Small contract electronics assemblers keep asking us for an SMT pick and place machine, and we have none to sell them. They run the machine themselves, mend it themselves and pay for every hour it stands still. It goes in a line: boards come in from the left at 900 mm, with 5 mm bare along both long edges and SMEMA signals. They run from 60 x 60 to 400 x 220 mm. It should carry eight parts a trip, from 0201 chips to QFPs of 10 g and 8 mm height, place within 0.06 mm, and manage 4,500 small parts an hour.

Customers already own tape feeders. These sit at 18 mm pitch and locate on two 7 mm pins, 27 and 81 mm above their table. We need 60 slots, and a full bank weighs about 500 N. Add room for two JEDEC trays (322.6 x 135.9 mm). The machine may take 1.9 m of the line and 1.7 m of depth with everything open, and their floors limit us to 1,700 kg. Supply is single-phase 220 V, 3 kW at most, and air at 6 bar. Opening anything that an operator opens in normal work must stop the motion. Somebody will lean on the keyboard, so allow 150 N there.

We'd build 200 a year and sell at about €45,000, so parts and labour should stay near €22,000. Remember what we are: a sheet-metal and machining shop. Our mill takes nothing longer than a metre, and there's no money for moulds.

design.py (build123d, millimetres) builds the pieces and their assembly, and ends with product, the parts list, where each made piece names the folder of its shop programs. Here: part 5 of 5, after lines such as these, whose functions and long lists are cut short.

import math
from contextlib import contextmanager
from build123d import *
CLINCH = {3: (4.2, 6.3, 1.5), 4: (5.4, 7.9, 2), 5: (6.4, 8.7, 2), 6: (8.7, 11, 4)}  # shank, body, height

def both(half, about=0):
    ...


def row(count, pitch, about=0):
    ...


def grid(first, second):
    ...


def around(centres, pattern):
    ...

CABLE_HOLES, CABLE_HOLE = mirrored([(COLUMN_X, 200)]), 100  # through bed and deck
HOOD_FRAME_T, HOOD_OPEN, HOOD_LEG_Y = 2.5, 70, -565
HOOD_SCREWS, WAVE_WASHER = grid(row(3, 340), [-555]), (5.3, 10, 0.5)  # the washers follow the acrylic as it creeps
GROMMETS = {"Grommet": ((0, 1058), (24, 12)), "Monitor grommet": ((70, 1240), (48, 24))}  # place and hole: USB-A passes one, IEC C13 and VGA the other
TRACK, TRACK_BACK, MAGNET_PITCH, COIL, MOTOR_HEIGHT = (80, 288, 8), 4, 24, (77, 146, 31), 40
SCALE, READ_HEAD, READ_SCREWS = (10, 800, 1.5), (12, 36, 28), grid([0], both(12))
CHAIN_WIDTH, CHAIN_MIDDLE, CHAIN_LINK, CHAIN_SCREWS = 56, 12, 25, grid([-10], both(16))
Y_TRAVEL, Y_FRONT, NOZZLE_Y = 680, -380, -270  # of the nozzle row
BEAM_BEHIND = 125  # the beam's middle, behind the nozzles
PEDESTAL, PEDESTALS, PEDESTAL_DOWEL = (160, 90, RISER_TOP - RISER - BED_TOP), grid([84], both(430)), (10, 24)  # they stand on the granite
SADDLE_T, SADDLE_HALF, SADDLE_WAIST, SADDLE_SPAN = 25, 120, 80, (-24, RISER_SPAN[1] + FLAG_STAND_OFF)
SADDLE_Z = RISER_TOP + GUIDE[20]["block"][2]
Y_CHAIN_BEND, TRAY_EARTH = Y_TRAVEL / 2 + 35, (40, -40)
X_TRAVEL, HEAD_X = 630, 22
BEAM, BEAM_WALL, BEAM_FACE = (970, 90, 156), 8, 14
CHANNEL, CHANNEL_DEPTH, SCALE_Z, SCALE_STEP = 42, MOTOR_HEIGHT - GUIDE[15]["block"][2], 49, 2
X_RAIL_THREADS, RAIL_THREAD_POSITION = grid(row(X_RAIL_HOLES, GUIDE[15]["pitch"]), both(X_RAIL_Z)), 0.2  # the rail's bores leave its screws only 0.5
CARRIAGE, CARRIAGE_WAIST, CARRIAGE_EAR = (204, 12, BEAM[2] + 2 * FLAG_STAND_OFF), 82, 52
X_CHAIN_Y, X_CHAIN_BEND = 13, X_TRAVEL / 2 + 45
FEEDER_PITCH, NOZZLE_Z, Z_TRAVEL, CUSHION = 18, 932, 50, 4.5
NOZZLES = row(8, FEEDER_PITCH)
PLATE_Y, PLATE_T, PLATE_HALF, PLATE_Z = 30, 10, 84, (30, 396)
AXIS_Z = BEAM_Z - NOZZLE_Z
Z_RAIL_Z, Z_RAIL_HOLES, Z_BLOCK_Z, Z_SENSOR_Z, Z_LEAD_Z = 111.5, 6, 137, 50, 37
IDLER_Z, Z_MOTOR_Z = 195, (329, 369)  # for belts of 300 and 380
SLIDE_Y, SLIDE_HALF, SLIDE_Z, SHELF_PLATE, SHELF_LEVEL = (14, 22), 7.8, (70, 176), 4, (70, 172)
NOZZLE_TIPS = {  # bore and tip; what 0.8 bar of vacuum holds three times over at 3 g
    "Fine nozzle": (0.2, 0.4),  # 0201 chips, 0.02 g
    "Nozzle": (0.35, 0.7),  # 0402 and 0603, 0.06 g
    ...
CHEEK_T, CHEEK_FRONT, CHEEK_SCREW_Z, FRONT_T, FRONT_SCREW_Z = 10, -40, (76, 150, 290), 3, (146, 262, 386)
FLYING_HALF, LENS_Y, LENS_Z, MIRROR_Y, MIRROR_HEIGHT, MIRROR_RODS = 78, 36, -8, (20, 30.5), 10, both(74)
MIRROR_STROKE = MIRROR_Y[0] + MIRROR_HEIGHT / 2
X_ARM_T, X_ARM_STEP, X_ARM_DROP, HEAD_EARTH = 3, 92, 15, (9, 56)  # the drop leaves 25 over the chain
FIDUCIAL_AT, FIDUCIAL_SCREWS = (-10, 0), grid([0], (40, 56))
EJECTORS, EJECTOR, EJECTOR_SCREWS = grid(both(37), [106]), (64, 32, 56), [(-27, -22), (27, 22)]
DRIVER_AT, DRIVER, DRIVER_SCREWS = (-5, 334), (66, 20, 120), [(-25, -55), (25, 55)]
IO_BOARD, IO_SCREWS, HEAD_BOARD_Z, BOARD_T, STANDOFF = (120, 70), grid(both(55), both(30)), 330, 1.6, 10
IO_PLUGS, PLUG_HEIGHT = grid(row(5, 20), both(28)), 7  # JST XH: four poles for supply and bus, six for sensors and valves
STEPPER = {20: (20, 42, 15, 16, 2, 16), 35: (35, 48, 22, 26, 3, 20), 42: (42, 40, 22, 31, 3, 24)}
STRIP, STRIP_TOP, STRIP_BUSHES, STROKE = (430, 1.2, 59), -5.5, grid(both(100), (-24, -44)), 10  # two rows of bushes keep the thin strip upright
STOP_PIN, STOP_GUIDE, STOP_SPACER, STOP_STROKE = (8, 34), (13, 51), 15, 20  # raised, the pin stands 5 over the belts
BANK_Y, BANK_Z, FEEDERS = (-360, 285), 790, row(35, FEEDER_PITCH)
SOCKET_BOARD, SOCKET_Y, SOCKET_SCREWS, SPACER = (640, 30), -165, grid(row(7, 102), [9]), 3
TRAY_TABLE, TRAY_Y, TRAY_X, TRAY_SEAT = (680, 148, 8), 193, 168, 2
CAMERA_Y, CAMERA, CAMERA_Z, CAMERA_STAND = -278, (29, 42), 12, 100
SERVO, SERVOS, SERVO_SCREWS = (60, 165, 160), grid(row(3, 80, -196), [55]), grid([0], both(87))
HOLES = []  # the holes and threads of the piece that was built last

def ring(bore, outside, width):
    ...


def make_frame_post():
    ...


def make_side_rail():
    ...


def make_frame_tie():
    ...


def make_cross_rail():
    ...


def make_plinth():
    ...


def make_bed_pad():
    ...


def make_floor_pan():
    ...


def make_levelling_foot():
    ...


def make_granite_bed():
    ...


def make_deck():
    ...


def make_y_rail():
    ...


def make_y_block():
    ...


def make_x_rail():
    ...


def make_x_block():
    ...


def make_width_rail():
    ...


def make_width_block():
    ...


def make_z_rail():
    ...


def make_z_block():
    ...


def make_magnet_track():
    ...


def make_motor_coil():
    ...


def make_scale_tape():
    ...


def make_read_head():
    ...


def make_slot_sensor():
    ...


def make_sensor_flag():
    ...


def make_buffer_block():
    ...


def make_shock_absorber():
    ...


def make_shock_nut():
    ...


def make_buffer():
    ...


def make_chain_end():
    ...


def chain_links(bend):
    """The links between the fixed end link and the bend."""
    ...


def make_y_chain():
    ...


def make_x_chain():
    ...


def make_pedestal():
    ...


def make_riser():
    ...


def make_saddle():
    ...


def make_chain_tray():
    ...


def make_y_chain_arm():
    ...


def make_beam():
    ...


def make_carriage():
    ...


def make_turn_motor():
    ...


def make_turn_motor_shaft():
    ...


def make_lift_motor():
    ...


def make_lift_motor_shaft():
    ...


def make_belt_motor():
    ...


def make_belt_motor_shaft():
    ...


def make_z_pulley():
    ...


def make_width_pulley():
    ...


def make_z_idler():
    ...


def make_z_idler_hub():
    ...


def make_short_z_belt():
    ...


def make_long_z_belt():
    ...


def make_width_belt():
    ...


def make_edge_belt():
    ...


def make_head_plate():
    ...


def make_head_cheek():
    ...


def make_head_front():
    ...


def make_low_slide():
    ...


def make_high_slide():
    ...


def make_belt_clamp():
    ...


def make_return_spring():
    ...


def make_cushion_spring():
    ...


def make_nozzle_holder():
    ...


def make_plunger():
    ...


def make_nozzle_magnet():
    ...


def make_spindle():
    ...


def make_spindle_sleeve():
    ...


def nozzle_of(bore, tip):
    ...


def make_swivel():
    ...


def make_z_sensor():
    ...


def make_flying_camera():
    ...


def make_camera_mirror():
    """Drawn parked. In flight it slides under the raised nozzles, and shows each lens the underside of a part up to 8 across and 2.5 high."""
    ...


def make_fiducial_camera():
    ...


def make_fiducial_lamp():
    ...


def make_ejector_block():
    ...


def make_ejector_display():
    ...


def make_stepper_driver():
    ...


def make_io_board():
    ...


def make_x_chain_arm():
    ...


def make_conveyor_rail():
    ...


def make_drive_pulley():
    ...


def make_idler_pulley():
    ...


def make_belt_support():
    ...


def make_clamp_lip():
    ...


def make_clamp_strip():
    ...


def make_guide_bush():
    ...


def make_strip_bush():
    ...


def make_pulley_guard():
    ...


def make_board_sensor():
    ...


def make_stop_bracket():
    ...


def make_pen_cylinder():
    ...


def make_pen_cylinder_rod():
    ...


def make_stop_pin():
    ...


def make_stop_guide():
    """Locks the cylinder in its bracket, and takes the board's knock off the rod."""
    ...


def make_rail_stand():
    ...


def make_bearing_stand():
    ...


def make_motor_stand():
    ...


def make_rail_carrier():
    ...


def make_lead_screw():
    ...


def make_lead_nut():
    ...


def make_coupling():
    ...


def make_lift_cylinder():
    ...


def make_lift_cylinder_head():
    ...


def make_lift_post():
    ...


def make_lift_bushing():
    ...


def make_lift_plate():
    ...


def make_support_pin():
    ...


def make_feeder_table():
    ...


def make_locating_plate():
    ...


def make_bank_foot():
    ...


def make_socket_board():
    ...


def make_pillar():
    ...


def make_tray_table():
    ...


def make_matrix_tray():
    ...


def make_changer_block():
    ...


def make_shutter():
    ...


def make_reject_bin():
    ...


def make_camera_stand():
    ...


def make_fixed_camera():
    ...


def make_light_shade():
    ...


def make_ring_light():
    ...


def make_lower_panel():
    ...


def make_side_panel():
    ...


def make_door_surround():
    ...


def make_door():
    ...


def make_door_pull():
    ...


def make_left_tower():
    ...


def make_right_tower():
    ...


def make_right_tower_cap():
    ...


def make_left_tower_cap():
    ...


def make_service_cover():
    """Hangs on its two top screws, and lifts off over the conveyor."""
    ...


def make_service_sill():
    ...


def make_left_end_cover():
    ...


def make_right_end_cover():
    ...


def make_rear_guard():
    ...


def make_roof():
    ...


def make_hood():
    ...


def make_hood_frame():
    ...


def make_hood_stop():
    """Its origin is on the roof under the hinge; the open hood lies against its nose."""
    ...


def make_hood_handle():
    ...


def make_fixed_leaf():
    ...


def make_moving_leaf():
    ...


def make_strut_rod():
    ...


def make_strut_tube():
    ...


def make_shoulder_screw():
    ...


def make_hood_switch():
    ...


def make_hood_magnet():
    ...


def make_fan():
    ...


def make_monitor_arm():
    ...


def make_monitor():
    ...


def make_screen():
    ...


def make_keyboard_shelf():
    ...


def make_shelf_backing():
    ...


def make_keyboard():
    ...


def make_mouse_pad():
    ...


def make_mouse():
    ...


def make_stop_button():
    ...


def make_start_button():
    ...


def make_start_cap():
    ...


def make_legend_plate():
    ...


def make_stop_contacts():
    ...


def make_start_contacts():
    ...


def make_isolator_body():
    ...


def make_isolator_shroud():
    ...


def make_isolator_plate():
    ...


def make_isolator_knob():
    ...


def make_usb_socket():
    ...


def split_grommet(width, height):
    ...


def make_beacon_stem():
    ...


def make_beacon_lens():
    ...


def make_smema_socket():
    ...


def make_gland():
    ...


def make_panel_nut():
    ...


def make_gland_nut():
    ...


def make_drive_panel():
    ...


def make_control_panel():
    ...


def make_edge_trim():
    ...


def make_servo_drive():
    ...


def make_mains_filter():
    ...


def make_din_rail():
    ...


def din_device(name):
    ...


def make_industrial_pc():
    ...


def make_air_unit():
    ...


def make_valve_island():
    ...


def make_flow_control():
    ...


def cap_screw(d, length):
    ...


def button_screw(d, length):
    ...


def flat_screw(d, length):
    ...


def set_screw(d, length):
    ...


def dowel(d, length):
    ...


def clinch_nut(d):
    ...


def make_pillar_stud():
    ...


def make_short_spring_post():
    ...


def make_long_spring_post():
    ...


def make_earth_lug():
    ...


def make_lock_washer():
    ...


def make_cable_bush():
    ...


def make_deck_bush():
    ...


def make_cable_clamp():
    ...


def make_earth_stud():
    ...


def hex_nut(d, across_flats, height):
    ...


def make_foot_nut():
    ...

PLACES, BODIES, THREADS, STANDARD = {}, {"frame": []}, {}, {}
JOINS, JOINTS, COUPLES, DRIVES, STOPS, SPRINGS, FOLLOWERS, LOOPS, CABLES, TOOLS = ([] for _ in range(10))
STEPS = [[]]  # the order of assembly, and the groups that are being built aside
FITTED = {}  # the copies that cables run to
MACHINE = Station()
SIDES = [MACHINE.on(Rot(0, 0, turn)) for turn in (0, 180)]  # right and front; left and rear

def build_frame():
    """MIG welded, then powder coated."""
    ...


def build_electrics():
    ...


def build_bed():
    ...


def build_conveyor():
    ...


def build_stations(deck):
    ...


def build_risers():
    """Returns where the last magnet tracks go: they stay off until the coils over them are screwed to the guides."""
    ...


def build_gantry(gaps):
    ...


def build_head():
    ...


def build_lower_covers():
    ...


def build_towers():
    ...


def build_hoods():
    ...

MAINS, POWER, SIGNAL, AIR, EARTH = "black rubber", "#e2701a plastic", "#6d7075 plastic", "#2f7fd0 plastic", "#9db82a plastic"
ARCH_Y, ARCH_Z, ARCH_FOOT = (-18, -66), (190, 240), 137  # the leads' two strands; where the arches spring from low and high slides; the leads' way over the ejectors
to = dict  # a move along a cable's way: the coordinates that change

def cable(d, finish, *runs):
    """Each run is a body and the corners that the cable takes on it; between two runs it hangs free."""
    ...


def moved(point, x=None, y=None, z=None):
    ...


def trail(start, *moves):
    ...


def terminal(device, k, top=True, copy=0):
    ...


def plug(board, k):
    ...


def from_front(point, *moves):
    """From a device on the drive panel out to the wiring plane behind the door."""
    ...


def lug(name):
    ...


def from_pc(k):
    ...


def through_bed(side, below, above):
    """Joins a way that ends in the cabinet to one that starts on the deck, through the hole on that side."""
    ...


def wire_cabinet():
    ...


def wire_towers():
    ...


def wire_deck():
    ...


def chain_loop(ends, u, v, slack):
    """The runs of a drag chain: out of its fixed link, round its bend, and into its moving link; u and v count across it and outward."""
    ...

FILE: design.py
def wire_gantry():
    head, servos, beam_y = FITTED["head"], FITTED["servos"], NOZZLE_Y + BEAM_BEHIND
    y_places, x_places = iter(grid(row(6, 8), both(4.5))), iter(row(6, 8))

    def to_beam(below):
        """From the cabinet through the Y chain to just behind the beam."""
        u, v = next(y_places)
        fixed, moving = chain_loop(FITTED["Y chain"], u, v, Y_CHAIN_BEND)
        rise = trail(fixed[0], to(y=CABLE_HOLES[0][1] + 2 * v), to(z=850 + u))
        return ["frame", *through_bed(-1, below, rise), *fixed[1:]], moving + [moved(moving[-1], y=beam_y + 62 + v)]

    def to_head(d, finish, below, way):
        frame_run, beam_run = to_beam(below)
        fixed, moving = chain_loop(FITTED["X chain"], next(x_places), 0, X_CHAIN_BEND)
        climb = trail(beam_run[-1], to(z=fixed[0][2]), to(x=-BEAM[0] / 2 - 40, y=fixed[0][1]))[1:]
        corners = trail(moving[-1], to(x=head.point(way[0], 0, 0)[0])) + [head.point(*corner) for corner in way[1:]]
        cable(d, finish, frame_run, ["Y beam", *beam_run, *climb, *fixed], ["X head", moving[0], *corners])

    def motor_plug(k):
        return from_front(servos[k].point(-17, -SERVO[1] - 10, 10 * k))

    def scale_plug(k):
        return from_front(servos[k].point(13, -SERVO[1] - 6, 10 * k - 5))

    for k, (coil, reader) in enumerate(zip(FITTED["coils"][1::-1], FITTED["read heads"][1::-1])):
        outlet, socket = coil.point(0, COIL[1] / 2 + 6, 24), reader.point(0, READ_HEAD[1] / 2, -14)
        past_the_shock = trail(outlet, to(y=outlet[1] + 19), to(x=outlet[0] + math.copysign(48, outlet[0])), to(z=SADDLE_Z + 2 * SADDLE_T))
        for d, finish, below, last in ((6, POWER, motor_plug(k), past_the_shock), (4, SIGNAL, scale_plug(k), trail(socket, to(y=socket[1] + 44)))):
            frame_run, beam_run = to_beam(below)
            cable(d, finish, frame_run, ["Y beam", *beam_run, moved(beam_run[-1], x=last[-1][0]), *last[::-1]])
    frame_run, beam_run = to_beam(from_front(plug("cabinet board", 5)))
    sockets = [[sensor.point(side * 5, -11, 10) for side in (1, -1)] for sensor in FITTED["X sensors"]]
    cable(4, SIGNAL, frame_run, ["Y beam", *beam_run, *trail(sockets[0][0], to(x=-BEAM[0] / 2 - 40), to(x=beam_run[-1][0], y=beam_run[-1][1]))[::-1]])
    for a, b in zip(sockets, sockets[1:]):
        cable(4, SIGNAL, ["Y beam", a[1], b[0]])

    over = PLATE_Z[1] + 12
    top, side_x, gap_y = PLATE_Z[1] + X_ARM_T - X_ARM_DROP + CHAIN_MIDDLE, CARRIAGE[0] / 2 + 4, PLATE_Y + PLATE_T + CARRIAGE[1] + 6.5
    ejector_y = CHEEK_FRONT - FRONT_T - EJECTOR[1] / 2
    driver_x, driver_top = PLATE_HALF + DRIVER[1] / 2, DRIVER_AT[1] + DRIVER[2] / 2 - 11
    to_head(8, AIR, trail(FITTED["Air unit"].point(-40, -34, 10), to(x=-185), to(y=300), to(z=285)),
            [-side_x, (-side_x, ejector_y, top), (-side_x, ejector_y, 92), (EJECTORS[0][0] - EJECTOR[0] / 2, ejector_y, 92)])
    to_head(7, POWER, from_front(terminal("Terminal block", 2)), [-driver_x, (-driver_x, 90, top), (-driver_x, 50, over), (-driver_x, 12, over), (-driver_x, 12, driver_top)])
    cable(6, POWER, ["X head", *[head.point(side * driver_x, -22, z) for side, z in ((-1, driver_top), (-1, over), (1, over), (1, driver_top))]])
    to_head(5, SIGNAL, from_pc(8), [-side_x, (-side_x, gap_y, top - 40), (-side_x, gap_y, 165), (-PLATE_HALF - 9, gap_y, 140), (-PLATE_HALF - 9, gap_y, 16), (-FLYING_HALF, gap_y, 16)])
    to_head(6, POWER, motor_plug(2), [-45, (-45, 101, 352), (side_x, 101, 352), (side_x, gap_y, 312), (side_x, gap_y, 250), (side_x, gap_y + 9.5, AXIS_Z), (COIL[1] / 2 + 6, gap_y + 9.5, AXIS_Z)])
    to_head(4, SIGNAL, scale_plug(2), [-60, (-60, 103, 343), (side_x - 6, 103, 343), (side_x - 6, gap_y - 8, 343), (side_x - 6, gap_y, 305), (14, gap_y, 305), (14, gap_y, AXIS_Z + SCALE_Z + 6)])
    earth_bar, (earth_x, earth_y) = from_front(terminal("Terminal block", 8)), around([HEAD_EARTH], [(0, 10)])[0]
    to_head(4, EARTH, earth_bar, [-50, (-50, earth_y, over + 12), (earth_x, earth_y, over + 12), (earth_x, earth_y, PLATE_Z[1] + X_ARM_T + 7.5)])
    frame_run, beam_run = to_beam(earth_bar)
    x, y, z = beam_run[-1]
    cable(4, EARTH, frame_run, ["Y beam", *beam_run, *trail(lug("gantry")[0], to(z=z), to(x=x + 50, y=y))[::-1]])
    for ends, bend in ((FITTED["Y chain"], Y_CHAIN_BEND), (FITTED["X chain"], X_CHAIN_BEND)):  # the chains' bends and upper runs, as bands
        for u, v in grid(both(CHAIN_WIDTH / 2 - 1.5), row(3, 7)):
            fixed, moving = chain_loop(ends, u, v, bend)
            cable(7, DARK, [ends[0].body, ends[0].point(chain_links(bend)[-1] + CHAIN_LINK / 2, u, CHAIN_MIDDLE - v), *fixed[1:]], [ends[1].body, ends[1].point(30, u, CHAIN_MIDDLE + v), moving[0]])


def wire_head():
    head, driver_x, back = FITTED["head"], PLATE_HALF + DRIVER[1] / 2, PLATE_Y + PLATE_T
    driver_front, driver_back = both(DRIVER[0] / 2, DRIVER_AT[0])
    plug_y, ejector_y = CHEEK_FRONT - STANDOFF - BOARD_T - PLUG_HEIGHT, CHEEK_FRONT - FRONT_T - 14

    def run(body, *corners):
        return [body, *[head.point(*corner) for corner in corners]]

    def from_plug(k, out, *moves):
        return trail((IO_PLUGS[k][0], plug_y, HEAD_BOARD_Z + IO_PLUGS[k][1]), to(y=plug_y - out), *moves)

    ports = [x + u for x, _ in EJECTORS for u in row(4, 15)]
    for k, x in enumerate(NOZZLES):
        side, rank, lifted = (1 if x > 0 else -1), int(abs(x) // FEEDER_PITCH), f"Z{k + 1}"
        motor_top = SHELF_LEVEL[k % 2] + SHELF_PLATE + STEPPER[20][1]
        # Tube and leads arch side by side through the head front's window, and come down at the middle of the stroke: the arch rolls with the slide
        arch_z, tie_z = ARCH_Z[k % 2], ARCH_Z[k % 2] - Z_TRAVEL / 2
        for finish, u in ((MAINS, -1.4), (SIGNAL, 1.4)):  # windings and encoder
            start = (x, back + STEPPER[35][1], Z_MOTOR_Z[k % 2] + (9 if rank < 2 else -9) + u)
            cable(2.5, finish, run("X head", *trail(start, to(y=start[1] + 8), to(x=side * driver_x), to(y=driver_back))))
            lane = 2.5 * (2 * rank + (side * u > 0))
            to_driver = trail((ports[k] + 4 * u, ARCH_Y[1], tie_z), to(z=ARCH_FOOT + lane), to(x=side * (driver_x + 8 - 4 * rank), y=ARCH_Y[1] + u), to(z=312 - 6 * rank - u), to(y=driver_front))
            cable(2.5, finish, run(lifted, *trail((x + 4 * u, -10, motor_top - 6), to(y=ARCH_Y[0]), to(z=arch_z))), run("X head", *to_driver))
        cable(4, AIR, run("X head", *trail((ports[k], ejector_y, EJECTORS[0][1] + EJECTOR[2] / 2 + 8), to(z=tie_z))), run(lifted, (x, 0, arch_z), (x, 0, motor_top + 16)))
        cable(2, SIGNAL, run("X head", *trail((x, PLATE_Y - 4, Z_SENSOR_Z - 6), to(z=Z_LEAD_Z), to(y=back + 12 - 2 * rank), to(x=side * (PLATE_HALF + 5)), to(y=18 - 2 * rank, z=80),
                                              to(z=262), to(y=plug_y - 14)), *from_plug(6 if side < 0 else 8, 14)[::-1]))
    for side, drive_plug, valve_plug in ((-1, 1, 2), (1, 9, 4)):
        cable(4, POWER, run("X head", *from_plug(drive_plug, 16, to(x=side * driver_x, z=345), to(y=driver_front))))
        cable(4, MAINS, run("X head", *from_plug(valve_plug, 22, to(x=side * (PLATE_HALF + 2), z=250), to(y=ejector_y, z=120), to(x=side * (EJECTORS[1][0] + EJECTOR[0] / 2)))))
        cable(4, MAINS, run("X head", *trail((side * driver_x, FIDUCIAL_AT[0], 64), to(z=84), to(x=side * (driver_x + 4), y=PLATE_Y + 4), to(z=16), to(x=side * FLYING_HALF))))
    cable(4, MAINS, run("X head", *from_plug(7, 30, to(x=CARRIAGE[0] / 2 + 6), to(z=150), to(x=driver_x, y=back + 16, z=110), to(z=16), to(x=FLYING_HALF))))
    driver_bottom = (-driver_x, driver_back - 8, DRIVER_AT[1] - DRIVER[2] / 2 + 11)
    cable(4, POWER, run("X head", *trail(driver_bottom, to(z=120), to(y=back + 6, z=80), to(z=16), to(x=-FLYING_HALF))))  # the mirror's supply
    cable(4, SIGNAL, run("X head", *from_plug(3, 28, to(x=-PLATE_HALF - 8, z=250), to(y=ejector_y, z=106), to(x=EJECTORS[0][0] - EJECTOR[0] / 2))))  # pressure readings
    for d, finish, z in ((8, AIR, 92), (4, SIGNAL, 106)):
        cable(d, finish, run("X head", *[(x + side * EJECTOR[0] / 2, ejector_y, z) for (x, _), side in zip(EJECTORS, (1, -1))]))


def lay_cables():
    wire_cabinet()
    wire_gantry()
    wire_towers()
    wire_deck()
    wire_head()


# ---------------------------------------------------------------- Pieces
WHITE, BLACK, GREY = "#e4e5e6 paint", "#17181b paint", "#a9adb0 paint"
ANODISED, BRIGHT, DARK, STEEL = "#17181b anodised aluminium", "aluminium", "black plastic", "steel"
S235, DC01, ALUMINIUM, STAINLESS = "mild steel S235", "steel DC01", "aluminium 6061-T6", "stainless steel 304"
MADE = {  # (material, finish): pieces
    (S235, WHITE): ["Floor pan", "Side rail", "Frame post", "Frame tie", "Cross rail", "Plinth", "Bed pad", "Keyboard shelf"],
    (S235, BLACK): ["Deck", "Monitor arm"],
    (S235, GREY): ["Riser"],
    (S235, "zinc steel"): ["Lift plate"],
    ("cast iron", BLACK): ["Pedestal"],
    (DC01, WHITE): ["Lower panel", "Side panel", "Door surround", "Door", "Left tower", "Right tower", "Left tower cap", "Right tower cap",
                    "Service cover", "Service sill", "Roof", "Left end cover", "Right end cover"],
    (DC01, GREY): ["Rear guard"],
    (DC01, BLACK): ["Hood frame", "Chain tray", "Y chain arm", "X chain arm"],
    ("galvanised steel DX51D", "zinc steel"): ["Drive panel", "Control panel"],
    ("acrylic", "#060a1c plastic"): ["Hood"],
    ("aluminium 6063-T6", ANODISED): ["Beam"],
    (ALUMINIUM, ANODISED): ["Saddle", "Carriage", "Buffer block", "Head plate", "Head cheek", "Head front", "Low slide", "High slide",
                            "Conveyor rail", "Clamp lip", "Rail stand", "Bearing stand", "Motor stand", "Rail carrier", "Stop bracket", "Reject bin",
                            "Bank foot", "Pillar", "Hood stop", "Tray table", "Changer block", "Camera stand", "Light shade"],
    (ALUMINIUM, BRIGHT): ["Feeder table", "Locating plate", "Drive pulley", "Idler pulley", "Shelf backing"],
    (STAINLESS, "stainless steel"): ["Sensor flag", "Belt clamp", "Belt support", "Clamp strip", "Pulley guard", "Shutter", "Spindle"],
    ("stainless steel 303", "stainless steel"): ["Nozzle holder", "Spindle sleeve", "Stop pin"],
    ("hardened shaft steel", "steel"): ["Plunger"],
    ("brass C360", "brass"): ["Guide bush", "Strip bush", "Stop guide"],
    ("spring steel", "steel"): ["Return spring", "Cushion spring"],
    ("FR4", "green plastic"): ["IO board", "Ring light"],
    ("FR4", "#8c1c18 plastic"): ["Socket board"],
}
BOUGHT = {  # what is ordered: its parts, as (piece, finish, grams)
    "black granite machine bed, DIN 876 grade 0, with bonded inserts": [("Granite bed", "#242d37 paint", 480000)],
    "levelling foot M24 x 160, pad 100": [("Levelling foot", "chrome", 1500)],
    "ISO4032 M24": [("Foot nut", "zinc steel", None)],
    "linear guide HGH20CA, rail 1000": [("Y rail", STEEL, 2210), ("Y block", STEEL, 300)],
    "linear guide HGH15CA, rail 880": [("X rail", STEEL, 1275), ("X block", STEEL, 180)],
    "linear guide HGH15CA, rail 280": [("Width rail", STEEL, 400), ("Width block", STEEL, 180)],
    "linear guide MGN7H, rail 85": [("Z rail", STEEL, 17), ("Z block", STEEL, 15)],
    "iron-core linear motor 200 N, 450 N peak, for a 220 V drive, 2.3 A, tracks of 288": [("Magnet track", STEEL, 1100), ("Motor coil", DARK, 1500)],
    "magnetic scale tape 10 x 800, self-adhesive": [("Scale tape", "#3a3028 plastic", 50)],
    "magnetic read head 1 um, 5 V": [("Read head", "#2a4f9c paint", 30)],
    "slotted photo sensor 24 V": [("Slot sensor", DARK, 4)],
    "urethane buffer 16 x 15, M6 stud": [("Buffer", "#c9a23a plastic", 6)],
    "self-compensating shock absorber M14x1.5, stroke 12, 20 J, with lock nut": [("Shock absorber", "blackened steel", 65), ("Shock nut", "zinc steel", 7)],
    # 24 links of radius 70 on Y and 21 of radius 45 on X; the grams are those of the whole lengths
    "drag chain 20 x 50 in links of 25, with end links and strain relief combs": [("Chain end", DARK, 11), ("Y chain", DARK, 330), ("X chain", DARK, 290)],
    "closed-loop hollow-shaft stepper motor size 20, 48 V 0.6 A, 0.02 N m": [("Turn motor", DARK, 65), ("Turn motor shaft", STEEL, 6)],
    "closed-loop stepper motor size 35, 48 V 1.2 A, 0.18 N m": [("Lift motor", DARK, 220), ("Lift motor shaft", STEEL, 9)],
    "stepper motor size 42, 48 V 1.5 A, 0.4 N m": [("Belt motor", DARK, 280), ("Belt motor shaft", STEEL, 9)],
    "timing pulley 2GT, 16 teeth, bore 5": [("Z pulley", BRIGHT, 4)],
    "timing pulley 2GT, 30 teeth, bore 8": [("Width pulley", BRIGHT, 9)],
    "idler pulley 2GT, 16 teeth, with ball bearings": [("Z idler", BRIGHT, 2), ("Z idler hub", STEEL, 1.5)],
    "timing belt 300-2GT-6": [("Short Z belt", "black rubber", None)],
    "timing belt 380-2GT-6": [("Long Z belt", "black rubber", None)],
    "timing belt 1578-2GT-6": [("Width belt", "black rubber", None)],  # 2 short of its way: 25 to 50 N of tension
    "elastic antistatic flat belt 3 x 1 x 1080": [("Edge belt", "#14a06e plastic", None)],  # stretched 4 %: slips at 10 N, before it hurts a finger
    **{f"placement nozzle, bore {bore}, blackened steel": [(piece, "blackened steel", 6)] for piece, (bore, _) in NOZZLE_TIPS.items()},
    "neodymium ring magnet 4 x 2 x 2": [("Nozzle magnet", "chrome", 0.14)],
    "push-in rotary fitting M5 for 4 mm tube": [("Swivel", "chrome", 5)],
    "inductive proximity sensor 24 V, normally closed": [("Z sensor", DARK, 3)],
    "flying vision camera bar, 8 lenses, 24 V 12 W, with mirror on a linear actuator, 48 V": [("Flying camera", BLACK, 450), ("Camera mirror", "chrome", 35)],
    "fiducial camera with coaxial lamp, 24 V 3 W": [("Fiducial camera", BLACK, 60), ("Fiducial lamp", "#e0484c plastic", 2)],
    "vacuum ejector manifold, 4 stations with valves, blow-off, filters and RS-485 pressure sensors, 24 V 4 W": [("Ejector block", DARK, 220), ("Ejector display", "white plastic", 0.4)],
    "closed-loop stepper driver, 8 axes, 48 V 2 A": [("Stepper driver", BLACK, 190)],
    "photoelectric sensor 24 V": [("Board sensor", DARK, 8)],
    "pen air cylinder with spring return, bore 10, stroke 20, nose M8x1": [("Pen cylinder", "stainless steel", 26), ("Pen cylinder rod", STEEL, 5)],
    "compact air cylinder with spring return and flange, bore 20, stroke 10": [("Lift cylinder", BRIGHT, 290), ("Lift cylinder head", STEEL, 45)],
    "flanged linear ball bushing LMK16L, with hardened shaft 16 x 78 tapped M5": [("Lift bushing", STEEL, 190), ("Lift post", "chrome", 120)],
    "magnetic board support pin, 59 high": [("Support pin", "stainless steel", 30)],
    "steel spacer 5.3 x 10 x 15": [("Stop spacer", "zinc steel", 6.6)],
    "lead screw Tr12x3 with flange nut": [("Lead screw", STEEL, 290), ("Lead nut", "brass", 90)],
    "beam coupling 8 to 5": [("Coupling", BRIGHT, 15)],
    "BEARING 608": [("Bearing 608 outer", STEEL, None), ("Bearing 608 inner", STEEL, None)],
    "BEARING 625": [("Bearing 625 outer", STEEL, None), ("Bearing 625 inner", STEEL, None)],
    "BEARING 685": [("Bearing 685 outer", STEEL, None), ("Bearing 685 inner", STEEL, None)],
    "BEARING 623": [("Bridge roller", STEEL, None)],
    "shim ring DIN 988 5 x 8 x 1": [("Shim 5", STEEL, 0.24)],
    "shim ring DIN 988 3 x 5 x 0.5": [("Shim 3", STEEL, 0.05)],
    "nylon spacer 3.2 x 6 x 3": [("Spacer", "white plastic", None)],
    "JEDEC matrix tray 322.6 x 135.9": [("Matrix tray", "#2a2c30 plastic", 150)],
    "machine vision camera 5 MP with lens, 24 V 3 W": [("Fixed camera", BLACK, 130)],
    "recessed snap-in pull 100 x 44": [("Door pull", DARK, None)],
    "bridge handle 130, M5": [("Hood handle", "white plastic", 45)],
    "butt hinge 50 x 52": [("Fixed leaf", "chrome", 45), ("Moving leaf", "chrome", 30)],
    "gas strut 35 N with a 25 N friction brake, stroke 170": [("Strut rod", "chrome", 45), ("Strut tube", BLACK, 90)],
    "shoulder screw 8 x 16, M5": [("Shoulder screw", "blackened steel", 12)],
    "coded magnetic safety switch 24 V, on within 8 mm": [("Hood switch", "#b3202c plastic", 14)],
    "coded magnet for the safety switch": [("Hood magnet", DARK, 8)],
    "fan 120 x 38, 24 V 6 W": [("Fan", DARK, 260)],
    "19 inch monitor 220 V 20 W, VESA 100": [("Monitor", DARK, 2400), ("Screen", "#1b1c1f plastic", 400)],
    "compact USB keyboard": [("Keyboard", "#55575b plastic", 420)],
    "mouse mat, self-adhesive": [("Mouse pad", "black rubber", None)],
    "USB mouse": [("Mouse", DARK, 85)],

    "emergency stop button 22 mm, mushroom 40, two channels, 24 V 3 A": [("Stop button", "#ee3b3b plastic", 30), ("Stop contacts", DARK, 45)],
    "push button 22 mm, green, 24 V 3 A": [("Start button", DARK, 14), ("Start cap", "#23b061 plastic", 3), ("Start contacts", DARK, 35)],
    "legend plate 22 mm": [("Legend plate", "#1f2a8c plastic", None)],
    "rotary isolator switch, 2 poles, 250 V 25 A, with terminal shroud": [("Isolator plate", "#e8b923 plastic", 35), ("Isolator knob", "#c81e28 plastic", 30),
                                                                          ("Isolator body", DARK, 160), ("Isolator shroud", "grey plastic", 35)],
    "panel USB socket": [("USB socket", DARK, 12)],
    **{f"split rubber grommet {width} x {height}": [(piece, "black rubber", None)] for piece, (_, (width, height)) in GROMMETS.items()},
    "three-colour LED beacon 24 V 3 W": [("Beacon stem", "white plastic", 110), ("Beacon lens", "#c3c5d2 plastic", 20)],
    "SMEMA socket, 14 pins": [("SMEMA socket", DARK, 18)],
    "panel nut M22x1": [("Panel nut", DARK, None)],
    "cable gland M20": [("Gland", DARK, None)],
    "gland nut M20x1.5": [("Gland nut", DARK, None)],
    "servo drive 220 V 750 W, 12 A peak, with safe torque off and dynamic brake": [("Servo drive", "#33363b plastic", 1300)],
    "mains filter 250 V 16 A": [("Mains filter", "zinc steel", 350)],
    "DIN rail 35 x 7.5": [("DIN rail", "zinc steel", 210)],
    "power supply 220 V to 48 V, 480 W": [("Supply 48 V", BRIGHT, 1500)],
    "power supply 220 V to 24 V, 240 W": [("Supply 24 V", BRIGHT, 1000)],
    "terminal block with earth bar and fused outlets, 20 ways, 24 A": [("Terminal block", "grey plastic", 200)],
    "two-channel safety relay 24 V, with instant and delayed outputs": [("Safety relay", "#e8c21e plastic", 330)],
    "contactor 25 A with mirror contact, coil 24 V": [("Contactor", "grey plastic", 370)],
    "circuit breaker C16, 2 poles": [("Breaker", "white plastic", 230)],
    "industrial PC with motion card, RS-485 ports and SMEMA relays, 24 V 60 W": [("Industrial PC", "#44484e paint", 3800)],
    "air filter and regulator with dump valve and pressure switch 24 V": [("Air unit", GREY, 650)],
    "valve island, four 3/2 solenoid valves, 24 V 4 W": [("Valve island", GREY, 380)],
    "dual one-way flow control valve M5 for 4 mm tube": [("Flow control", "grey plastic", 12)],
    **{f"CLINCH M{d}": [(f"Clinch nut M{d}", "zinc steel", None)] for d in CLINCH},
    "STUD M4x10": [("Earth stud", "zinc steel", None)],
    "ISO4032 M4": [("Nut M4", "zinc steel", None)],
    "ISO7089 M3": [("Washer M3", "zinc steel", None)],
    "DIN137 M5": [("Wave washer M5", "zinc steel", None)],
    "STANDOFF M3x10": [("Standoff", "zinc steel", None)],
    **{f"ISO2338 {size}": [(f"Dowel {size}", STEEL, None)] for size in ("2x4", "6x20", "10x24")},
    "hardened grooved spring anchor pin 2 x 12": [("Short spring post", STEEL, 0.28)],
    "hardened grooved spring anchor pin 2 x 24": [("Long spring post", STEEL, 0.57)],
    "threaded stud DIN 976 M6 x 25": [("Pillar stud", "zinc steel", 4.5)],
    "earth lug, ring terminal M4": [("Earth lug", "tin", 1)],
    "toothed lock washer DIN 6798 A 4.3": [("Lock washer", "zinc steel", 0.13)],
    "nylon cable bush 6": [("Cable bush", DARK, None)],
    "nylon cable bush 100": [("Deck bush", DARK, None)],
    "nylon cable clamp 6": [("Cable clamp", DARK, None)],
    "rubber edge trim for 2 mm sheet": [("Edge trim", "black rubber", None)],
}
RUBBER = ("Short Z belt", "Long Z belt", "Width belt", "Edge belt", "Mouse pad", *GROMMETS, "Edge trim")
MATERIALS = {**{piece: "rubber" for piece in RUBBER}, **dict.fromkeys(NOZZLE_TIPS, "steel"), "Granite bed": "granite", "Nozzle magnet": "neodymium magnet"}


def copies(piece, make, *sizes):
    """Builds a piece once, notes its threads, and stands a copy at each of its places."""
    HOLES.clear()
    solid = make(*sizes)
    THREADS[piece] = [{"male": h["thread_depth"] < 0, "d": h["thread"], "pitch": h["pitch"], "from": list(h["at"]),
                       "to": list(Vector(h["at"]) - Vector(h["way"]) * h["thread_depth"])} for h in HOLES if "thread" in h]
    return [place * solid for place in PLACES[piece]]


def parts_list():
    pieces = {piece: {"folder": piece.lower().replace(" ", "_"), "material": material, "finish": finish} for (material, finish), names in MADE.items() for piece in names}
    pieces["Plinth"]["threads"] = THREADS["Plinth"]
    for order, parts in BOUGHT.items():
        for piece, finish, grams in parts:
            more = {"grams": grams, "threads": THREADS[piece], "material": MATERIALS.get(piece), "prop": piece == "Matrix tray"}
            pieces[piece] = {"bought": order, "finish": finish, **{key: value for key, value in more.items() if value}}
    for piece, order in STANDARD.items():
        pieces[piece] = {"bought": order, "finish": "zinc steel" if piece.startswith("Button") else "blackened steel"}
    return pieces


def placing_cycle():
    """A board comes in and is clamped; the head picks, looks, turns and places; then it fetches from a tray."""
    def nozzles(axis, value, which=range(1, 9)):
        return {f"{axis}{n}": value for n in which}

    def belts(angle):
        return {f"{rail} {zone} belt": angle for rail in ("front", "rear") for zone in ("entry", "middle", "exit")}

    def head(x, y):
        return {"X head": x - HEAD_X, "Y beam": y - NOZZLE_Y}

    moves = [({"front hood": HOOD_OPEN, "stop pin": STOP_STROKE, "width": -40, **belts(720)}, 1.2),
             ({"lift": STROKE, **head(-207, BANK_Y[0] - 10)}, 0.6), (nozzles("Z", -38), 0.3), (nozzles("Z", 0), 0.3),
             ({**head(0, CAMERA_Y), **nozzles("R", 90), "mirror": MIRROR_STROKE}, 0.5),
             ({**head(120, -120), "mirror": 0}, 0.4), (nozzles("Z", -28, (1, 3, 5, 7)), 0.25), (nozzles("Z", 0), 0.25),
             ({**head(-60, -60), **nozzles("R", -90)}, 0.4), (nozzles("Z", -28, (2, 4, 6, 8)), 0.25), (nozzles("Z", 0), 0.25),
             (head(254.5, TRAY_Y + 15.5), 0.6), (nozzles("Z", -39, (4,)), 0.25), (nozzles("Z", 0), 0.25),
             ({"lift": 0, "stop pin": 0, **head(HEAD_X, NOZZLE_Y), **belts(1440)}, 0.8)]
    return [{"move": move, "seconds": seconds} for move, seconds in moves]


if __name__ == "__main__":
    build_frame()
    build_electrics()
    deck = build_bed()
    build_conveyor()
    build_stations(deck)
    build_gantry(build_risers())
    build_head()
    build_lower_covers()
    build_towers()
    build_hoods()
    lay_cables()

    assembly = Compound(children=[
        *copies("Floor pan", make_floor_pan),  # Floor pan
        *copies("Side rail", make_side_rail),  # Side rail
        *copies("Frame post", make_frame_post),  # Frame post
        *copies("Frame tie", make_frame_tie),  # Frame tie
        *copies("Plinth", make_plinth),  # Plinth
        *copies("Bed pad", make_bed_pad),  # Bed pad
        *copies("Cross rail", make_cross_rail),  # Cross rail
        *copies("Levelling foot", make_levelling_foot),  # Levelling foot
        *copies("Foot nut", make_foot_nut),  # Foot nut
        *copies("Gland", make_gland),  # Gland
        *copies("Gland nut", make_gland_nut),  # Gland nut
        *copies("Earth stud", make_earth_stud),  # Earth stud
        *copies("Lock washer", make_lock_washer),  # Lock washer
        *copies("Earth lug", make_earth_lug),  # Earth lug
        *copies("Nut M4", hex_nut, 4, 7, 3.2),  # Nut M4
        *copies("Drive panel", make_drive_panel),  # Drive panel
        *copies("Clinch nut M4", clinch_nut, 4),  # Clinch nut M4
        *copies("Edge trim", make_edge_trim),  # Edge trim
        *copies("Clinch nut M3", clinch_nut, 3),  # Clinch nut M3
        *copies("Standoff", ring, 3, 4.2, STANDOFF),  # Standoff
        *copies("IO board", make_io_board),  # IO board
        *copies("Servo drive", make_servo_drive),  # Servo drive
        *copies("Stepper driver", make_stepper_driver),  # Stepper driver
        *copies("Mains filter", make_mains_filter),  # Mains filter
        *copies("DIN rail", make_din_rail),  # DIN rail
        *copies("Supply 48 V", din_device, "Supply 48 V"),  # Supply 48 V
        *copies("Supply 24 V", din_device, "Supply 24 V"),  # Supply 24 V
        *copies("Terminal block", din_device, "Terminal block"),  # Terminal block
        *copies("Safety relay", din_device, "Safety relay"),  # Safety relay
        *copies("Contactor", din_device, "Contactor"),  # Contactor
        *copies("Breaker", din_device, "Breaker"),  # Breaker
        *copies("Control panel", make_control_panel),  # Control panel
        *copies("Industrial PC", make_industrial_pc),  # Industrial PC
        *copies("Air unit", make_air_unit),  # Air unit
        *copies("Valve island", make_valve_island),  # Valve island
        *copies("Flow control", make_flow_control),  # Flow control
        *copies("Granite bed", make_granite_bed),  # Granite bed
        *copies("Dowel 10x24", dowel, *PEDESTAL_DOWEL),  # Dowel 10x24
        *copies("Deck", make_deck),  # Deck
        *copies("Deck bush", make_deck_bush),  # Deck bush
        *copies("Cable clamp", make_cable_clamp),  # Cable clamp
        *copies("Lift cylinder", make_lift_cylinder),  # Lift cylinder
        *copies("Lift cylinder head", make_lift_cylinder_head),  # Lift cylinder head
        *copies("Lift bushing", make_lift_bushing),  # Lift bushing
        *copies("Lift post", make_lift_post),  # Lift post
        *copies("Lift plate", make_lift_plate),  # Lift plate
        *copies("Support pin", make_support_pin),  # Support pin
        *copies("Board sensor", make_board_sensor),  # Board sensor
        *copies("Width rail", make_width_rail),  # Width rail
        *copies("Width block", make_width_block),  # Width block
        *copies("Rail carrier", make_rail_carrier),  # Rail carrier
        *copies("Rail stand", make_rail_stand),  # Rail stand
        *copies("Bearing 608 outer", ring, 12.6, 22, 7),  # Bearing 608 outer
        *copies("Bearing 608 inner", ring, 8, 12.5, 7),  # Bearing 608 inner
        *copies("Lead screw", make_lead_screw),  # Lead screw
        *copies("Lead nut", make_lead_nut),  # Lead nut
        *copies("Bearing stand", make_bearing_stand),  # Bearing stand
        *copies("Width pulley", make_width_pulley),  # Width pulley
        *copies("Width belt", make_width_belt),  # Width belt
        *copies("Coupling", make_coupling),  # Coupling
        *copies("Motor stand", make_motor_stand),  # Motor stand
        *copies("Belt motor", make_belt_motor),  # Belt motor
        *copies("Belt motor shaft", make_belt_motor_shaft),  # Belt motor shaft
        *copies("Conveyor rail", make_conveyor_rail),  # Conveyor rail
        *copies("Drive pulley", make_drive_pulley),  # Drive pulley
        *copies("Shim 5", ring, 5, 8, 1),  # Shim 5
        *copies("Idler pulley", make_idler_pulley),  # Idler pulley
        *copies("Bearing 625 outer", ring, 8.6, 16, 5),  # Bearing 625 outer
        *copies("Bearing 625 inner", ring, 5, 8.5, 5),  # Bearing 625 inner
        *copies("Belt support", make_belt_support),  # Belt support
        *copies("Edge belt", make_edge_belt),  # Edge belt
        *copies("Shim 3", ring, 3, 5, 0.5),  # Shim 3
        *copies("Bridge roller", ring, 3, 10, 4),  # Bridge roller
        *copies("Guide bush", make_guide_bush),  # Guide bush
        *copies("Strip bush", make_strip_bush),  # Strip bush
        *copies("Clamp strip", make_clamp_strip),  # Clamp strip
        *copies("Clamp lip", make_clamp_lip),  # Clamp lip
        *copies("Pulley guard", make_pulley_guard),  # Pulley guard
        *copies("Stop spacer", ring, 5.3, 10, STOP_SPACER),  # Stop spacer
        *copies("Stop bracket", make_stop_bracket),  # Stop bracket
        *copies("Pen cylinder", make_pen_cylinder),  # Pen cylinder
        *copies("Pen cylinder rod", make_pen_cylinder_rod),  # Pen cylinder rod
        *copies("Stop guide", make_stop_guide),  # Stop guide
        *copies("Stop pin", make_stop_pin),  # Stop pin
        *copies("Camera stand", make_camera_stand),  # Camera stand
        *copies("Fixed camera", make_fixed_camera),  # Fixed camera
        *copies("Light shade", make_light_shade),  # Light shade
        *copies("Cable bush", make_cable_bush),  # Cable bush
        *copies("Spacer", ring, 3.2, 6, SPACER),  # Spacer
        *copies("Ring light", make_ring_light),  # Ring light
        *copies("Pillar stud", make_pillar_stud),  # Pillar stud
        *copies("Pillar", make_pillar),  # Pillar
        *copies("Tray table", make_tray_table),  # Tray table
        *copies("Matrix tray", make_matrix_tray),  # Matrix tray
        *copies("Reject bin", make_reject_bin),  # Reject bin
        *copies("Changer block", make_changer_block),  # Changer block
        *copies("Fine nozzle", nozzle_of, *NOZZLE_TIPS["Fine nozzle"]),  # Fine nozzle
        *copies("Small nozzle", nozzle_of, *NOZZLE_TIPS["Small nozzle"]),  # Small nozzle
        *copies("Medium nozzle", nozzle_of, *NOZZLE_TIPS["Medium nozzle"]),  # Medium nozzle
        *copies("Wide nozzle", nozzle_of, *NOZZLE_TIPS["Wide nozzle"]),  # Wide nozzle
        *copies("Shutter", make_shutter),  # Shutter
        *copies("Bank foot", make_bank_foot),  # Bank foot
        *copies("Feeder table", make_feeder_table),  # Feeder table
        *copies("Locating plate", make_locating_plate),  # Locating plate
        *copies("Socket board", make_socket_board),  # Socket board
        *copies("Pedestal", make_pedestal),  # Pedestal
        *copies("Riser", make_riser),  # Riser
        *copies("Y rail", make_y_rail),  # Y rail
        *copies("Y block", make_y_block),  # Y block
        *copies("Magnet track", make_magnet_track),  # Magnet track
        *copies("Scale tape", make_scale_tape),  # Scale tape
        *copies("Buffer block", make_buffer_block),  # Buffer block
        *copies("Shock absorber", make_shock_absorber),  # Shock absorber
        *copies("Shock nut", make_shock_nut),  # Shock nut
        *copies("Buffer", make_buffer),  # Buffer
        *copies("Slot sensor", make_slot_sensor),  # Slot sensor
        *copies("Chain tray", make_chain_tray),  # Chain tray
        *copies("Chain end", make_chain_end),  # Chain end
        *copies("Y chain", make_y_chain),  # Y chain
        *copies("X chain", make_x_chain),  # X chain
        *copies("Beam", make_beam),  # Beam
        *copies("X rail", make_x_rail),  # X rail
        *copies("X block", make_x_block),  # X block
        *copies("Dowel 6x20", dowel, 6, 20),  # Dowel 6x20
        *copies("Saddle", make_saddle),  # Saddle
        *copies("Motor coil", make_motor_coil),  # Motor coil
        *copies("Read head", make_read_head),  # Read head
        *copies("Sensor flag", make_sensor_flag),  # Sensor flag
        *copies("Y chain arm", make_y_chain_arm),  # Y chain arm
        *copies("Carriage", make_carriage),  # Carriage
        *copies("Head plate", make_head_plate),  # Head plate
        *copies("Z rail", make_z_rail),  # Z rail
        *copies("Z block", make_z_block),  # Z block
        *copies("Z sensor", make_z_sensor),  # Z sensor
        *copies("Lift motor", make_lift_motor),  # Lift motor
        *copies("Lift motor shaft", make_lift_motor_shaft),  # Lift motor shaft
        *copies("Z pulley", make_z_pulley),  # Z pulley
        *copies("Washer M3", ring, 3.2, 7, 0.5),  # Washer M3
        *copies("Z idler hub", make_z_idler_hub),  # Z idler hub
        *copies("Z idler", make_z_idler),  # Z idler
        *copies("Short Z belt", make_short_z_belt),  # Short Z belt
        *copies("Low slide", make_low_slide),  # Low slide
        *copies("Short spring post", make_short_spring_post),  # Short spring post
        *copies("Turn motor", make_turn_motor),  # Turn motor
        *copies("Turn motor shaft", make_turn_motor_shaft),  # Turn motor shaft
        *copies("Nozzle holder", make_nozzle_holder),  # Nozzle holder
        *copies("Cushion spring", make_cushion_spring),  # Cushion spring
        *copies("Plunger", make_plunger),  # Plunger
        *copies("Nozzle magnet", make_nozzle_magnet),  # Nozzle magnet
        *copies("Dowel 2x4", dowel, 2, 4),  # Dowel 2x4
        *copies("Nozzle", nozzle_of, *NOZZLE_TIPS["Nozzle"]),  # Nozzle
        *copies("Belt clamp", make_belt_clamp),  # Belt clamp
        *copies("Swivel", make_swivel),  # Swivel
        *copies("Return spring", make_return_spring),  # Return spring
        *copies("Long spring post", make_long_spring_post),  # Long spring post
        *copies("Long Z belt", make_long_z_belt),  # Long Z belt
        *copies("High slide", make_high_slide),  # High slide
        *copies("Spindle sleeve", make_spindle_sleeve),  # Spindle sleeve
        *copies("Bearing 685 outer", ring, 7, 11, 5),  # Bearing 685 outer
        *copies("Bearing 685 inner", ring, 5, 6.9, 5),  # Bearing 685 inner
        *copies("Spindle", make_spindle),  # Spindle
        *copies("Flying camera", make_flying_camera),  # Flying camera
        *copies("Camera mirror", make_camera_mirror),  # Camera mirror
        *copies("Head cheek", make_head_cheek),  # Head cheek
        *copies("Fiducial camera", make_fiducial_camera),  # Fiducial camera
        *copies("Fiducial lamp", make_fiducial_lamp),  # Fiducial lamp
        *copies("Head front", make_head_front),  # Head front
        *copies("Ejector block", make_ejector_block),  # Ejector block
        *copies("Ejector display", make_ejector_display),  # Ejector display
        *copies("X chain arm", make_x_chain_arm),  # X chain arm
        *copies("Door surround", make_door_surround),  # Door surround
        *copies("Clinch nut M5", clinch_nut, 5),  # Clinch nut M5
        *copies("Door", make_door),  # Door
        *copies("Door pull", make_door_pull),  # Door pull
        *copies("Side panel", make_side_panel),  # Side panel
        *copies("Fan", make_fan),  # Fan
        *copies("SMEMA socket", make_smema_socket),  # SMEMA socket
        *copies("Panel nut", make_panel_nut),  # Panel nut
        *copies("Lower panel", make_lower_panel),  # Lower panel
        *copies("Right tower", make_right_tower),  # Right tower
        *copies("Shelf backing", make_shelf_backing),  # Shelf backing
        *copies("Right tower cap", make_right_tower_cap),  # Right tower cap
        *copies("Clinch nut M6", clinch_nut, 6),  # Clinch nut M6
        *copies("Hood switch", make_hood_switch),  # Hood switch
        *copies("Legend plate", make_legend_plate),  # Legend plate
        *copies("Stop button", make_stop_button),  # Stop button
        *copies("Stop contacts", make_stop_contacts),  # Stop contacts
        *copies("Start button", make_start_button),  # Start button
        *copies("Start cap", make_start_cap),  # Start cap
        *copies("Start contacts", make_start_contacts),  # Start contacts
        *copies("Isolator plate", make_isolator_plate),  # Isolator plate
        *copies("Isolator knob", make_isolator_knob),  # Isolator knob
        *copies("Isolator body", make_isolator_body),  # Isolator body
        *copies("Isolator shroud", make_isolator_shroud),  # Isolator shroud
        *copies("USB socket", make_usb_socket),  # USB socket
        *copies("Grommet", split_grommet, *GROMMETS["Grommet"][1]),  # Grommet
        *copies("Monitor grommet", split_grommet, *GROMMETS["Monitor grommet"][1]),  # Monitor grommet
        *copies("Left tower", make_left_tower),  # Left tower
        *copies("Left tower cap", make_left_tower_cap),  # Left tower cap
        *copies("Beacon stem", make_beacon_stem),  # Beacon stem
        *copies("Beacon lens", make_beacon_lens),  # Beacon lens
        *copies("Left end cover", make_left_end_cover),  # Left end cover
        *copies("Right end cover", make_right_end_cover),  # Right end cover
        *copies("Monitor", make_monitor),  # Monitor
        *copies("Screen", make_screen),  # Screen
        *copies("Monitor arm", make_monitor_arm),  # Monitor arm
        *copies("Service sill", make_service_sill),  # Service sill
        *copies("Service cover", make_service_cover),  # Service cover
        *copies("Roof", make_roof),  # Roof
        *copies("Keyboard shelf", make_keyboard_shelf),  # Keyboard shelf
        *copies("Keyboard", make_keyboard),  # Keyboard
        *copies("Mouse pad", make_mouse_pad),  # Mouse pad
        *copies("Mouse", make_mouse),  # Mouse
        *copies("Strut rod", make_strut_rod),  # Strut rod
        *copies("Strut tube", make_strut_tube),  # Strut tube
        *copies("Shoulder screw", make_shoulder_screw),  # Shoulder screw
        *copies("Hood frame", make_hood_frame),  # Hood frame
        *copies("Hood", make_hood),  # Hood
        *copies("Wave washer M5", ring, *WAVE_WASHER),  # Wave washer M5
        *copies("Hood handle", make_hood_handle),  # Hood handle
        *copies("Hood magnet", make_hood_magnet),  # Hood magnet
        *copies("Fixed leaf", make_fixed_leaf),  # Fixed leaf
        *copies("Moving leaf", make_moving_leaf),  # Moving leaf
        *copies("Hood stop", make_hood_stop),  # Hood stop
        *copies("Rear guard", make_rear_guard),  # Rear guard
        *copies("Button screw M2.5x6", button_screw, 2.5, 6),  # Button screw M2.5x6
        *copies("Button screw M3x6", button_screw, 3, 6),  # Button screw M3x6
        *copies("Button screw M3x8", button_screw, 3, 8),  # Button screw M3x8
        *copies("Button screw M3x16", button_screw, 3, 16),  # Button screw M3x16
        *copies("Button screw M4x6", button_screw, 4, 6),  # Button screw M4x6
        *copies("Button screw M4x8", button_screw, 4, 8),  # Button screw M4x8
        *copies("Button screw M4x10", button_screw, 4, 10),  # Button screw M4x10
        *copies("Button screw M4x12", button_screw, 4, 12),  # Button screw M4x12
        *copies("Button screw M5x8", button_screw, 5, 8),  # Button screw M5x8
        *copies("Button screw M5x10", button_screw, 5, 10),  # Button screw M5x10
        *copies("Button screw M5x12", button_screw, 5, 12),  # Button screw M5x12
        *copies("Button screw M6x12", button_screw, 6, 12),  # Button screw M6x12
        *copies("Button screw M8x12", button_screw, 8, 12),  # Button screw M8x12
        *copies("Cap screw M2x6", cap_screw, 2, 6),  # Cap screw M2x6
        *copies("Cap screw M2x10", cap_screw, 2, 10),  # Cap screw M2x10
        *copies("Cap screw M3x8", cap_screw, 3, 8),  # Cap screw M3x8
        *copies("Cap screw M3x10", cap_screw, 3, 10),  # Cap screw M3x10
        *copies("Cap screw M3x12", cap_screw, 3, 12),  # Cap screw M3x12
        *copies("Cap screw M3x20", cap_screw, 3, 20),  # Cap screw M3x20
        *copies("Cap screw M3x25", cap_screw, 3, 25),  # Cap screw M3x25
        *copies("Cap screw M3x30", cap_screw, 3, 30),  # Cap screw M3x30
        *copies("Cap screw M4x6", cap_screw, 4, 6),  # Cap screw M4x6
        *copies("Cap screw M4x8", cap_screw, 4, 8),  # Cap screw M4x8
        *copies("Cap screw M4x10", cap_screw, 4, 10),  # Cap screw M4x10
        *copies("Cap screw M4x12", cap_screw, 4, 12),  # Cap screw M4x12
        *copies("Cap screw M4x16", cap_screw, 4, 16),  # Cap screw M4x16
        *copies("Cap screw M4x20", cap_screw, 4, 20),  # Cap screw M4x20
        *copies("Cap screw M4x30", cap_screw, 4, 30),  # Cap screw M4x30
        *copies("Cap screw M5x12", cap_screw, 5, 12),  # Cap screw M5x12
        *copies("Cap screw M5x16", cap_screw, 5, 16),  # Cap screw M5x16
        *copies("Cap screw M5x20", cap_screw, 5, 20),  # Cap screw M5x20
        *copies("Cap screw M5x30", cap_screw, 5, 30),  # Cap screw M5x30
        *copies("Cap screw M6x16", cap_screw, 6, 16),  # Cap screw M6x16
        *copies("Cap screw M6x20", cap_screw, 6, 20),  # Cap screw M6x20
        *copies("Cap screw M6x30", cap_screw, 6, 30),  # Cap screw M6x30
        *copies("Cap screw M8x45", cap_screw, 8, 45),  # Cap screw M8x45
        *copies("Cap screw M12x40", cap_screw, 12, 40),  # Cap screw M12x40
        *copies("Cap screw M12x300", cap_screw, 12, 300),  # Cap screw M12x300
        *copies("Door screw M5x8", button_screw, 5, 8),  # Door screw M5x8
        *copies("Flat screw M3x10", flat_screw, 3, 10),  # Flat screw M3x10
        *copies("Flat screw M3x14", flat_screw, 3, 14),  # Flat screw M3x14
        *copies("Flat screw M5x10", flat_screw, 5, 10),  # Flat screw M5x10
        *copies("Flat screw M5x16", flat_screw, 5, 16),  # Flat screw M5x16
        *copies("Flat screw M5x25", flat_screw, 5, 25),  # Flat screw M5x25
        *copies("Flat screw M6x16", flat_screw, 6, 16),  # Flat screw M6x16
        *copies("Set screw M3x4", set_screw, 3, 4),  # Set screw M3x4
        *copies("Set screw M3x5", set_screw, 3, 5),  # Set screw M3x5
        *copies("Set screw M3x6", set_screw, 3, 6),  # Set screw M3x6
    ])

    product = {
        "name": "HCT-800L SMT pick and place machine",
        "yearly": 200,
        "pieces": parts_list(),
        "bodies": BODIES,
        "joins": JOINS,
        "joints": JOINTS,
        "stops": STOPS,
        "loops": LOOPS,
        "couples": COUPLES,
        "followers": FOLLOWERS,
        "springs": SPRINGS,
        "drives": DRIVES,
        "tools": TOOLS,
        "tolerances": {
            "X rail": {"general": "ISO 2768-fH"},  # ordered so: its 15 bores lie within 0.3 over their 840
            "Beam": {"features": [{"at": [x, 4 - BEAM[1] / 2, z], "position": RAIL_THREAD_POSITION} for x, z in X_RAIL_THREADS]},
            # the gantry is squared, and the width screws are set to turn freely, before their dowel holes are reamed
            "together": [["Beam", "Saddle"], *[[stand, "Deck"] for stand in ("Rail stand", "Bearing stand", "Motor stand")]],
        },
        # Rails
        #   220 V 16 A  gland > isolator > breaker C16 > filter > terminal block > two contactors in series > terminal block; 9 mm cables, 3 x 1.5 mm2
        #   220 V 6 A   fused outlets, 6 mm cables, 3 x 0.75 mm2: ahead of the contactors 24 V supply and monitor; behind them three servo drives and 48 V supply
        #   48 V 10 A   480 W supply > 7 mm cable, 2 x 1.5 mm2 > fused outlets > cabinet stepper driver; both chains > left head stepper driver > right one, and mirror
        #   24 V 10 A   240 W supply > 7 mm cable, 2 x 1.5 mm2 > outlets fused at 2 and 3 A > PC, safety relay, fans, fixed camera, feeder socket boards,
        #               cabinet board; in the 48 V cable, with the bus, to the left head driver, which passes both on to the head board
        #   earth       gland > earth bar > drive panel, frame, deck, risers, chain tray, towers, sills > service covers, front door and surround,
        #               control panel > rear door and surround; gantry and head through the chains
        #   0.6 MPa     gland > air unit > dump valve > valve island; from ahead of the dump valve through both chains > the two ejector blocks
        # Drives, and what reads them
        #   Y coils and read heads     servo drives 1 and 2; 6 and 4 mm cables through the Y chain
        #   X coil and read head       servo drive 3; 6 and 4 mm cables through both chains
        #   8 lift and 8 turn motors   the head driver on their side; a 2.5 mm lead each for windings and encoder; springs lift the slides without power
        #   6 belt motors, width motor cabinet driver; 4 mm cables through the bed; no encoders: they count steps from the board and width sensors
        #   mirror                     the flying camera's own driver; switched 48 V in a 4 mm cable from the left head driver; it moves only while all Z sensors are made
        #   stop pin, lift, shutters   valve island on outputs J3 of the cabinet board; a flow control in each outlet sets the speed both ways; 4 mm tubes
        #   8 nozzles                  ejector valves on outputs J3 and J5 of the head board; 4 mm tubes
        # Inputs and the rest
        #   cabinet board  J6 X sensors, J7 board sensors, J8 Y sensors, J9 width sensor, J1 air pressure and the safety relay's state, J3 ring light,
        #                  J5 beacon, J2 supply, J4 PC, J10 driver
        #   head board     J7 and J9 Z sensors, J8 flying camera's supply and strobe, J2 and J10 drivers (supply and bus), J4 ejectors' pressure bus
        #   PC             servo bus, flying camera (with both fiducial cameras), fixed camera, SMEMA sockets, monitor, keyboard, mouse, USB socket,
        #                  and an RS-485 bus to each feeder bank, whose sockets tell each feeder its slot
        #   stop circuit   two stop buttons and four hood switches > safety relay, two channels; the start button resets it if both mirror contacts are shut
        #                  at once: quick stop of the servo drives (34 mm, 0.06 s from full speed); the dump valve vents, and clamp, stop pin and shutters let go
        #                  0.2 s later: safe torque off, and both contactors open; without power the drives short their coils. PC and vacuum stay on
        "cables": CABLES,
        "order": STEPS[0],
        "show": placing_cycle(),
        "carries": [{"on": ["Feeder table-1"], "newtons": 500}, {"on": ["Keyboard shelf-1"], "newtons": 150}],  # a full bank of feeders; a leaning operator
        "spec": {
            "grams": 1500000, "volts": 220, "watts": 3000,
            "mates": [["Monitor arm-1", "VESA 100"]],
            # suction: 0.8 bar below the air round it, from behind the nozzle's tip to the tube to its ejector
            "flows": [{"of": "air", "bar": 0.8, "in": FITTED["head"].point(NOZZLES[0], 0, 4), "out": FITTED["swivels"][0].point(0, 0, 11), "bore": 0.7}],
        },
    }
